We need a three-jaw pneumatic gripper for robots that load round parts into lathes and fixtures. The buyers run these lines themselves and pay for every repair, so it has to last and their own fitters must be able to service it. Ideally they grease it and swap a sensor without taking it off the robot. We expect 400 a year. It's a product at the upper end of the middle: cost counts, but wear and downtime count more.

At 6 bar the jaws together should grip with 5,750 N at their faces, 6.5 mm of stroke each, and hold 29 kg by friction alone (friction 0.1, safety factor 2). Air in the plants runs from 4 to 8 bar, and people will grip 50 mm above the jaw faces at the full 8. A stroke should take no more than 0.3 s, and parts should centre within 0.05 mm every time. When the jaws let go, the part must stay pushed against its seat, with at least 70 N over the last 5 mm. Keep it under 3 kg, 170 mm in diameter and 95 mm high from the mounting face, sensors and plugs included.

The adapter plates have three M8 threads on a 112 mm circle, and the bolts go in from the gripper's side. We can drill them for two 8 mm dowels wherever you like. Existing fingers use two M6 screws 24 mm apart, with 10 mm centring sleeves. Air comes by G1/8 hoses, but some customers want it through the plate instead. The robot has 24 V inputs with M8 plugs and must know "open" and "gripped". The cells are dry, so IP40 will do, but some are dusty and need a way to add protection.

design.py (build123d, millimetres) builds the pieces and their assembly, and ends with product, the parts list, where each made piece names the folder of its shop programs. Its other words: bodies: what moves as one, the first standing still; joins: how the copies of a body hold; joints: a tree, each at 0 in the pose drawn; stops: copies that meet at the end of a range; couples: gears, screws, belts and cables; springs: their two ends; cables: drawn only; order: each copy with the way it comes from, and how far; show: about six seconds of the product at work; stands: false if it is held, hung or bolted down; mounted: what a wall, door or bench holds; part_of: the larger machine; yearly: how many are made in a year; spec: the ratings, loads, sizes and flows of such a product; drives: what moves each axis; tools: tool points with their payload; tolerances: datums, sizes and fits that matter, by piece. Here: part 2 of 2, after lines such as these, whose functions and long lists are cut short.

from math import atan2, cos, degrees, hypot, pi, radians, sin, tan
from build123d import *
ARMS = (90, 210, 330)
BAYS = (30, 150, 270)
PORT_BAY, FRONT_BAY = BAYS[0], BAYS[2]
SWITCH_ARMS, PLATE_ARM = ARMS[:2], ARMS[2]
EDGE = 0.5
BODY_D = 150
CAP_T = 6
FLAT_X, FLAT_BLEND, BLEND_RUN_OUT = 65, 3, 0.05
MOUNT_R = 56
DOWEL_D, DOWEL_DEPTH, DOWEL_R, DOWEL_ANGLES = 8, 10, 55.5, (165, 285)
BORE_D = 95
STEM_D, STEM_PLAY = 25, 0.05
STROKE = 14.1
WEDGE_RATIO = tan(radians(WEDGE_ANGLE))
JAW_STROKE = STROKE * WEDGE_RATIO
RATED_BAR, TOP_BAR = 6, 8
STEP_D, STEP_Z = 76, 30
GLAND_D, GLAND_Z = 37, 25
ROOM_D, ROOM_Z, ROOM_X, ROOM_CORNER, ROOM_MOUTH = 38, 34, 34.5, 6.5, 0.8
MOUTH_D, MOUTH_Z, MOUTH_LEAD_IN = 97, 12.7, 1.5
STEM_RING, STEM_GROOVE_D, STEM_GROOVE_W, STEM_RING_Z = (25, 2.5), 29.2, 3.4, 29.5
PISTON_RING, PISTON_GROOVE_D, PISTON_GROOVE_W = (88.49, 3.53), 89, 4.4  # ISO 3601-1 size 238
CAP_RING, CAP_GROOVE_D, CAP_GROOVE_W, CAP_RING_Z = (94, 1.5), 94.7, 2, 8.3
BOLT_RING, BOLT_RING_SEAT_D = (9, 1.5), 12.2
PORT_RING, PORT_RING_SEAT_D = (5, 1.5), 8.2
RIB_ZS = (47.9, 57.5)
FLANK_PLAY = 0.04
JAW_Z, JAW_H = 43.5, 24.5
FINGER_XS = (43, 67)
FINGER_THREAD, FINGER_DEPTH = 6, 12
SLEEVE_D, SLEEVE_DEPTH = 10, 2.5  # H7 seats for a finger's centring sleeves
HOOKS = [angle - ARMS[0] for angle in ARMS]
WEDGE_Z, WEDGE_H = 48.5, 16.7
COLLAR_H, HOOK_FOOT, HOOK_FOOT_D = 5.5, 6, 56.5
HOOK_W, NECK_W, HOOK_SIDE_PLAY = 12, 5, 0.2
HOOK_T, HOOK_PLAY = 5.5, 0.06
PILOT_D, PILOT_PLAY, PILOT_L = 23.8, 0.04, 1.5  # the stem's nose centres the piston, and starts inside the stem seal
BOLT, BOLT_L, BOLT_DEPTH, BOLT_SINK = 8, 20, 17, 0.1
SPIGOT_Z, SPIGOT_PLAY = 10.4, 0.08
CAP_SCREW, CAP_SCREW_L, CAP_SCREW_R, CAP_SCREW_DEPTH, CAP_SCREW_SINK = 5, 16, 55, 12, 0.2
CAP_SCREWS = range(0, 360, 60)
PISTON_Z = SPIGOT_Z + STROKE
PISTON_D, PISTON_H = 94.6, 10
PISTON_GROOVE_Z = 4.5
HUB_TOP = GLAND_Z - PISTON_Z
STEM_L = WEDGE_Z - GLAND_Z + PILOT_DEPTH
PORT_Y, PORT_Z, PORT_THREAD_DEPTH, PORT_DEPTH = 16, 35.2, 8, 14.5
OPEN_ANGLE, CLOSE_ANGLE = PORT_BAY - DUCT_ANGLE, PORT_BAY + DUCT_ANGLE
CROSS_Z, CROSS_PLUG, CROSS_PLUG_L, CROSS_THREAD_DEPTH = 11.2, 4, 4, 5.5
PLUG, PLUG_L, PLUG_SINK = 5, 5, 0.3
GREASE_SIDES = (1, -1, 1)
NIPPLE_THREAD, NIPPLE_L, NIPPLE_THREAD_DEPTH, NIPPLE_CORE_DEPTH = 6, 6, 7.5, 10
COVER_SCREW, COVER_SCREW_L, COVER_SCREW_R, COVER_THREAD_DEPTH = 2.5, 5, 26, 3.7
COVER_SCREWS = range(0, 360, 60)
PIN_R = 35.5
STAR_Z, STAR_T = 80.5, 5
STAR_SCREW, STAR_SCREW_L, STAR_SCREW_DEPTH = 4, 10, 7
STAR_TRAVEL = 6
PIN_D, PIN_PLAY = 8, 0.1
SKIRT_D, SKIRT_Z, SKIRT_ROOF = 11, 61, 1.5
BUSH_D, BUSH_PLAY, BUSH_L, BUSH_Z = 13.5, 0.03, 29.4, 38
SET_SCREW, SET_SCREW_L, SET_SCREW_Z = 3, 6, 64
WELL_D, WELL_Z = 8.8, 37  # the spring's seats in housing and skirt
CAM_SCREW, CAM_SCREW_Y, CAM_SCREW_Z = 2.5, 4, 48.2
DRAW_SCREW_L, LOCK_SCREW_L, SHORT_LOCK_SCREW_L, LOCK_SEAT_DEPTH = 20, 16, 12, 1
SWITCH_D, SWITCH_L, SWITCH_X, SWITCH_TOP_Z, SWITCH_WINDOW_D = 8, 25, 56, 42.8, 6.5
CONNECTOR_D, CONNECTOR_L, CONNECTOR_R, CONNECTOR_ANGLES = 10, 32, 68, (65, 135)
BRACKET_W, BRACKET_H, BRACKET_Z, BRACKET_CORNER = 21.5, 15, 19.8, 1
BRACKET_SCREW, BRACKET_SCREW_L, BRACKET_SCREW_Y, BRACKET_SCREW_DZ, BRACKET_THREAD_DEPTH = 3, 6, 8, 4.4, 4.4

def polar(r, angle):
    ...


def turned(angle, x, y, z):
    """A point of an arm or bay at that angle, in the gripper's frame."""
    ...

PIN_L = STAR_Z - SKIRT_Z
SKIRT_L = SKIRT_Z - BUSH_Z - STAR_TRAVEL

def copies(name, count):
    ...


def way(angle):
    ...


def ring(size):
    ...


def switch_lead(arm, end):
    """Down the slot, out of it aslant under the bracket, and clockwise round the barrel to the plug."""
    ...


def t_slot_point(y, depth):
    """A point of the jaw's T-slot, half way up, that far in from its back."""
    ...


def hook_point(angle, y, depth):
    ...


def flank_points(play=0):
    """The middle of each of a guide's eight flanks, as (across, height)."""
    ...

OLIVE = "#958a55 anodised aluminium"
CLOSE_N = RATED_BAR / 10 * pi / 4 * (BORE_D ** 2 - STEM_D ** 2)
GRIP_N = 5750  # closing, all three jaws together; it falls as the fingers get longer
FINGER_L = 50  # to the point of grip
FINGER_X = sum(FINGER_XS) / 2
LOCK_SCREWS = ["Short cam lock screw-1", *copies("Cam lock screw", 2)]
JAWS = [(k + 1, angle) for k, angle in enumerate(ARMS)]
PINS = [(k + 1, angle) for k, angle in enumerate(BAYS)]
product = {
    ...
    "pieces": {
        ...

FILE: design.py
        "Cap": {"folder": "cap", "material": "aluminium 6061-T6", "finish": OLIVE},
        "Piston": {"folder": "piston", "material": "aluminium 7075-T6", "finish": "#6b675c anodised aluminium"},
        "Wedge": {"folder": "wedge", "material": "case-hardening steel 16MnCr5", "finish": "steel"},
        "Jaw": {"folder": "jaw", "material": "case-hardening steel 16MnCr5", "finish": "blackened steel"},
        "Switch cam": {"folder": "switch_cam", "material": "mild steel S235", "finish": "blackened steel"},
        "Cover": {"folder": "cover", "material": "stainless steel 304", "finish": "stainless steel"},
        "Star": {"folder": "star", "material": "aluminium 6061-T6", "finish": "aluminium"},
        "Star pin": {"folder": "star_pin", "material": "stainless steel 420", "finish": "stainless steel"},
        "Star bush": {"folder": "star_bush", "material": "phosphor bronze", "finish": "nickel"},
        "Star spring": {"folder": "star_spring", "material": "spring steel", "finish": "steel"},
        "Switch bracket": {"folder": "switch_bracket", "material": "aluminium 7075-T6", "finish": "#1e1e20 anodised aluminium"},
        "Badge": {"folder": "badge", "material": "aluminium 5052-H32", "finish": "#4f5860 paint"},
        "Rating plate": {"folder": "rating_plate", "material": "aluminium 5052-H32", "finish": "aluminium"},
        "Cam adjusting screw": {"bought": f"ISO4762 M{CAM_SCREW}x{DRAW_SCREW_L}", "finish": "stainless steel"},
        "Cam lock screw": {"bought": f"ISO4762 M{CAM_SCREW}x{LOCK_SCREW_L}", "finish": "stainless steel"},
        "Short cam lock screw": {"bought": f"ISO4762 M{CAM_SCREW}x{SHORT_LOCK_SCREW_L}", "finish": "stainless steel"},
        "Cover screw": {"bought": f"ISO10642 M{COVER_SCREW}x{COVER_SCREW_L}", "finish": "stainless steel"},
        "Star screw": {"bought": f"ISO10642 M{STAR_SCREW}x{STAR_SCREW_L}", "finish": "stainless steel"},
        "Bush set screw": {"bought": f"ISO4026 M{SET_SCREW}x{SET_SCREW_L}", "finish": "stainless steel"},
        "Piston screw": {"bought": f"ISO10642 M{BOLT}x{BOLT_L}"},
        "Cap screw": {"bought": f"ISO10642 M{CAP_SCREW}x{CAP_SCREW_L}"},
        "Bracket screw": {"bought": f"ISO4762 M{BRACKET_SCREW}x{BRACKET_SCREW_L}", "finish": "stainless steel"},
        "Port plug": {"bought": f"ISO4026 M{PLUG}x{PLUG_L}", "finish": "stainless steel"},
        "Duct plug": {"bought": f"ISO4026 M{CROSS_PLUG}x{CROSS_PLUG_L}", "finish": "stainless steel"},
        "Piston seal": ring(PISTON_RING),
        "Stem seal": ring(STEM_RING),
        "Stem end seal": ring(BOLT_RING),
        "Cap seal": ring(CAP_RING),
        "Base port seal": ring(PORT_RING),
        "Magnet half": {"bought": "bonded neodymium half ring magnet 94 x 83 x 2.4 for air cylinders",
                        "finish": "dark grey plastic", "grams": 11},
        "Grease nipple": {"bought": "funnel grease nipple M6, DIN 3405 A",
                          "material": "zinc steel", "finish": "zinc steel", "grams": 2,
                          "threads": [{"male": True, "d": NIPPLE_THREAD, "pitch": 1, "from": [0, 0, -NIPPLE_L], "to": [0, 0, 0]}]},
        "Proximity switch": {"bought": "inductive proximity switch 8 x 25, 24 V 10 mA PNP, 1.5 mm range, with three-core lead",
                             "finish": "stainless steel", "grams": 6},
        "Switch plug": {"bought": "moulded cable plug M8 A, 3 pins, 60 V 3 A", "finish": "black plastic", "grams": 4},
    },
    "bodies": {
        "frame": ["Housing-1"],
        "piston": ["Piston-1", "Wedge-1", "Piston screw-1", "Piston seal-1", "Stem end seal-1", *copies("Magnet half", 2)],
        # A cam slides in its jaw while it is being set; once locked it moves with the jaw
        **{f"jaw {k}": [f"Jaw-{k}", f"Switch cam-{k}", f"Cam adjusting screw-{k}", LOCK_SCREWS[k - 1]] for k, _ in JAWS},
        "star": ["Star-1", *copies("Star pin", 3), *copies("Star screw", 3)],
    },
    "joins": [
        *[[half, "Piston-1", "glue"] for half in copies("Magnet half", 2)],
        *[[f"Switch bracket-{k}", f"Proximity switch-{k}", "clamp"] for k in (1, 2)],
        # The plugs are bonded into their threads with anaerobic sealant
        *[[plug, "Cap-1", "glue"] for plug in copies("Port plug", 2)],
        *[[plug, "Housing-1", "glue"] for plug in ("Port plug-3", "Duct plug-1")],
        ["Badge-1", "Housing-1", "glue"],
        ["Rating plate-1", "Housing-1", "glue"],
    ],
    "joints": [
        {"name": "piston", "type": "slide", "on": "frame", "moves": "piston",
         "at": [0, 0, STEM_RING_Z], "axis": [0, 0, 1], "range": [-STROKE, 0]},
        *[{"name": f"jaw {k}", "type": "slide", "on": "frame", "moves": f"jaw {k}",
           "at": turned(a, FINGER_XS[0], 0, sum(RIB_ZS) / 2), "axis": way(a), "range": [-JAW_STROKE, 0]} for k, a in JAWS],
        {"name": "star", "type": "slide", "on": "frame", "moves": "star",
         "at": [0, 0, BUSH_Z + BUSH_L / 2], "axis": [0, 0, 1], "range": [-STAR_TRAVEL, 0]},
    ],
    "stops": [
        {"joint": "piston", "at": 0, "between": ["Piston-1", "Housing-1"]},
        {"joint": "piston", "at": -STROKE, "between": ["Piston-1", "Cap-1"]},
        {"joint": "star", "at": 0, "between": ["Star pin-1", "Star bush-1"]},
        {"joint": "star", "at": -STAR_TRAVEL, "between": ["Star pin-1", "Housing-1"]},
    ],
    "couples": [{"follows": f"jaw {k}", "drive": "piston", "ratio": WEDGE_RATIO, "between": [f"Jaw-{k}", "Wedge-1"]} for k, _ in JAWS],
    "springs": [{"copy": f"Star spring-{k}", "from": ["frame", turned(a, PIN_R, 0, WELL_Z)],
                 "to": ["star", turned(a, PIN_R, 0, SKIRT_Z - SKIRT_ROOF)]} for k, a in PINS],
    "drives": [{"joint": "piston", "by": ["Housing-1", "Piston-1"], "rated": round(CLOSE_N),
                "peak": round(CLOSE_N * TOP_BAR / RATED_BAR), "speed": 70}],  # closing; opening is 7% stronger
    # Supply: filtered air at 4 to 8 bar from the robot's 5/2 valve, which keeps its position on an emergency stop.
    # 24 V from the robot's controller feeds the two switches, 10 mA each, through their M8 plugs. Each goes to a digital input:
    # the left one reports "open", the rear one "gripped", which is read once the stroke is over
    "cables": [switch_lead(arm, end) for arm, end in zip(SWITCH_ARMS, CONNECTOR_ANGLES)],
    "tools": [{"on": "Jaw-1", "at": turned(ARMS[0], FINGER_X, 0, JAW_Z + JAW_H), "payload_kg": 29}],
    "order": [
        # All screws but the cams' go in with thread lock. The brackets' screws take 0.2 N m, the cams' lock screws 0.1
        {"put": ["Housing-1"]},
        {"put": ["Port plug-3"], "from": way(FRONT_BAY), "travel": 10},
        {"put": ["Duct plug-1"], "from": way(OPEN_ANGLE), "travel": 25},
        *[{"put": [f"Grease nipple-{k}"], "from": way(a + 90 * side), "travel": 10} for (k, a), side in zip(JAWS, GREASE_SIDES)],
        {"put": ["Stem seal-1"], "from": [0, 0, -1], "travel": 30},
        *[step for k, a in JAWS for step in (
            {"group": f"jaw {k}", "steps": [
                {"put": [f"Jaw-{k}"]},
                {"put": [f"Switch cam-{k}"], "from": [0, 0, -1], "travel": 10},
                {"put": [f"Cam adjusting screw-{k}", LOCK_SCREWS[k - 1]], "from": way(a), "travel": 25}]},
            {"put": [f"@jaw {k}"], "from": way(a), "travel": 70})],
        # Not a straight move past still jaws. They stand 10 out while the wedge sinks to 9.3 above its place, piloted by its collar;
        # each is then pushed in until the back of its T-slot stops on the hook, and the wedge draws them home
        {"put": ["Wedge-1"], "from": [0, 0, 1], "travel": 50},
        {"put": ["Stem end seal-1"], "from": [0, 0, -1], "travel": 25},
        {"group": "piston", "steps": [
            {"put": ["Piston-1"]},
            {"put": ["Piston seal-1"], "from": [0, 0, 1], "travel": 15},
            {"put": ["Magnet half-1"], "from": [1, 0, 0], "travel": 50},
            {"put": ["Magnet half-2"], "from": [-1, 0, 0], "travel": 50}]},
        {"put": ["@piston"], "from": [0, 0, -1], "travel": 35},
        {"put": ["Piston screw-1"], "from": [0, 0, -1], "travel": 35},
        {"put": copies("Base port seal", 2), "from": [0, 0, -1], "travel": 5},
        {"group": "cap", "steps": [
            {"put": ["Cap-1"]},
            {"put": ["Cap seal-1"], "from": [0, 0, 1], "travel": 8},
            {"put": copies("Port plug", 2), "from": [0, 0, -1], "travel": 8}]},
        {"put": ["@cap"], "from": [0, 0, -1], "travel": 10},
        {"put": copies("Cap screw", len(CAP_SCREWS)), "from": [0, 0, -1], "travel": 20},
        {"put": ["Cover-1"], "from": [0, 0, 1], "travel": 10},
        {"put": copies("Cover screw", len(COVER_SCREWS)), "from": [0, 0, 1], "travel": 10},
        {"put": copies("Star spring", 3), "from": [0, 0, 1], "travel": 35},
        # A tube over the pin presses each bush onto its seat's floor, against the spring, while the set screw goes into its groove
        *[step for k, a in PINS for step in (
            {"group": f"pin {k}", "steps": [{"put": [f"Star pin-{k}"]}, {"put": [f"Star bush-{k}"], "from": [0, 0, 1], "travel": 45}]},
            {"put": [f"@pin {k}"], "from": [0, 0, 1], "travel": 35},
            {"put": [f"Bush set screw-{k}"], "from": way(a), "travel": 30})],
        # Soft jaws hold each pin by its shank while its screw is tightened
        {"put": ["Star-1"], "from": [0, 0, 1], "travel": 10},
        {"put": copies("Star screw", 3), "from": [0, 0, 1], "travel": 15},
        {"put": copies("Switch plug", 2), "from": [0, 1, 0], "travel": 30},
        *[step for k, a in JAWS[:2] for step in (
            {"put": [f"Proximity switch-{k}"], "path": [[0, 0, BRACKET_Z + BRACKET_H / 2 - SWITCH_TOP_Z], [*polar(25, a), 0]]},
            {"put": [f"Switch bracket-{k}"], "from": way(a), "travel": 25},
            {"put": [f"Bracket screw-{2 * k - 1}", f"Bracket screw-{2 * k}"], "from": way(a), "travel": 30})],
        {"put": ["Badge-1"], "from": way(FRONT_BAY), "travel": 10},
        {"put": ["Rating plate-1"], "from": way(PLATE_ARM), "travel": 20},
    ],
    "show": [
        {"move": {"star": -STAR_TRAVEL}, "seconds": 1},
        {"move": {"piston": -STROKE}, "seconds": 1},
        {"move": {"piston": -STROKE}, "seconds": 0.6},
        {"move": {"piston": 0}, "seconds": 1},
        {"move": {"star": 0}, "seconds": 0.6},
        {"move": {"piston": -STROKE}, "seconds": 0.9},
        {"move": {"piston": 0}, "seconds": 0.9},
    ],
    # Sizes hold after coating and honing
    "tolerances": {
        "Housing": {
            "general": "ISO 2768-mK",
            "datums": [turned(PLATE_ARM, MOUNT_R, 0, CAP_T), [STEM_D / 2, 0, GLAND_Z + 2 * EDGE],
                       turned(DOWEL_ANGLES[0], DOWEL_R, 0, CAP_T + DOWEL_DEPTH / 2)],
            "features": [
                {"at": [STEM_D / 2, 0, GLAND_Z + 2 * EDGE], "size": "H7", "ra": 0.4},
                {"at": turned(FRONT_BAY, ROOM_D / 2, 0, ROOM_Z + COLLAR_H), "size": "H7", "position": 0.02, "ra": 0.4},
                {"at": [BORE_D / 2, 0, PISTON_Z], "size": "H7", "position": 0.05, "ra": 0.4},
                {"at": [MOUTH_D / 2, 0, SPIGOT_Z], "size": "H8", "ra": 0.8},
                *({"at": turned(a, FINGER_X, y, z), "place": 0.01} for a in ARMS for y, z in flank_points()),
                *({"at": turned(a, PIN_R, 0, WEDGE_Z), "d": BUSH_D, "size": "H7", "position": 0.03} for a in BAYS),
                *({"at": turned(a, DOWEL_R, 0, CAP_T + DOWEL_DEPTH / 2), "size": "H7", "position": 0.04} for a in DOWEL_ANGLES)]},
        "Jaw": {
            "general": "ISO 2768-mK",
            "features": [
                *({"at": [FINGER_X, y, z - JAW_Z], "place": 0.01} for y, z in flank_points(FLANK_PLAY)),
                *({"at": t_slot_point((HOOK_W + NECK_W) / 4, depth), "place": 0.01} for depth in (0, HOOK_T)),
                {"at": [FINGER_X, 0, JAW_H], "place": 0.02},
                *({"at": [x, SLEEVE_D / 2, JAW_H - SLEEVE_DEPTH / 2], "size": "H7", "position": 0.02} for x in FINGER_XS)]},
        "Wedge": {
            "general": "ISO 2768-mK",
            "datums": [[PILOT_D / 2 - 2, 0, -STEM_L], [(STEM_D - STEM_PLAY) / 2, 0, -STEM_L / 2]],
            "features": [
                {"at": [(STEM_D - STEM_PLAY) / 2, 0, -STEM_L / 2], "size": "h6", "ra": 0.4},
                {"at": [-(ROOM_D - STEM_PLAY) / 2, 0, COLLAR_H / 2], "size": "h6", "position": 0.01, "ra": 0.4},
                {"at": [(PILOT_D - PILOT_PLAY) / 2, 0, 1 - STEM_L], "size": "h6"},
                *({"at": hook_point(a, (HOOK_W + NECK_W) / 4, depth), "place": 0.01}
                  for a in HOOKS for depth in (HOOK_PLAY / 2, HOOK_T - HOOK_PLAY / 2))]},
        "Piston": {
            "general": "ISO 2768-mK",
            "features": [
                {"at": [PILOT_D / 2, 0, HUB_TOP - 1], "size": "H7"},
                {"at": [PISTON_D / 2, 0, PISTON_GROOVE_Z - EDGE], "size": "h9", "position": 0.04},
                {"at": [PISTON_GROOVE_D / 2, 0, PISTON_GROOVE_Z + 1], "size": "h9", "position": 0.04, "ra": 0.8}]},
        "Cap": {
            "general": "ISO 2768-mK",
            "features": [
                {"at": [(MOUTH_D - SPIGOT_PLAY) / 2, 0, CAP_T + EDGE], "size": "h8"},
                {"at": [CAP_GROOVE_D / 2, 0, CAP_RING_Z], "size": "h9", "ra": 1.6}]},
        "Star": {
            "general": "ISO 2768-mK",
            "features": [{"at": turned(a, PIN_R, 0, 1), "position": 0.04} for a in BAYS]},
        "Star pin": {
            "general": "ISO 2768-mK",
            "features": [
                {"at": [(PIN_D - PIN_PLAY) / 2, 0, PIN_L / 2], "size": "h6", "ra": 0.4},
                {"at": [(SKIRT_D - PIN_PLAY) / 2, 0, -SKIRT_L / 2], "size": "h6", "position": 0.01, "ra": 0.4}]},
        "Star bush": {
            "general": "ISO 2768-mK",
            "features": [
                {"at": [(BUSH_D - BUSH_PLAY) / 2, 0, SKIRT_L], "size": "h7"},
                {"at": [PIN_D / 2, 0, BUSH_L - 2], "size": "H7", "position": 0.02, "ra": 0.8},
                {"at": [SKIRT_D / 2, 0, SKIRT_L], "size": "H7", "position": 0.02, "ra": 0.8}]},
    },
    "spec": {
        "grams": 2650,
        "size": [BODY_D, None, STAR_Z + STAR_T],
        "volts": 24,  # for the switches
        "ip": 40,
        "mates": [["Housing-1", "G1/8"], ["Housing-1", f"PCD {2 * MOUNT_R}"], ["Jaw-1", f"M{FINGER_THREAD}"]],
        # The force is that of the three jaws together, at their top faces
        "work": [{"drive": "piston", "by": "fluid", "out": "jaw 1", "travel": 6.5, "newtons": GRIP_N, "rated": round(CLOSE_N)}],
        "loads": [
            {"in": "Housing-1", "bar": TOP_BAR},
            *({"on": f"Jaw-{k}", "newtons": round(GRIP_N / 3 * TOP_BAR / RATED_BAR), "way": way(a),
               "at": turned(a, FINGER_X, 0, JAW_Z + JAW_H + FINGER_L)} for k, a in JAWS)],
        "flows": [
            {"of": "air", "bar": RATED_BAR, "in": turned(PORT_BAY, FLAT_X - 2, -PORT_Y, PORT_Z),
             "out": [0, 0, SPIGOT_Z], "open": {"piston": 0}, "bore": 2},
            {"of": "air", "bar": RATED_BAR, "in": turned(PORT_BAY, FLAT_X - 2, PORT_Y, PORT_Z),
             "out": [0, (STEP_D + BORE_D) / 4, STEP_Z], "open": {"piston": -STROKE}, "bore": 2}],
    },
}
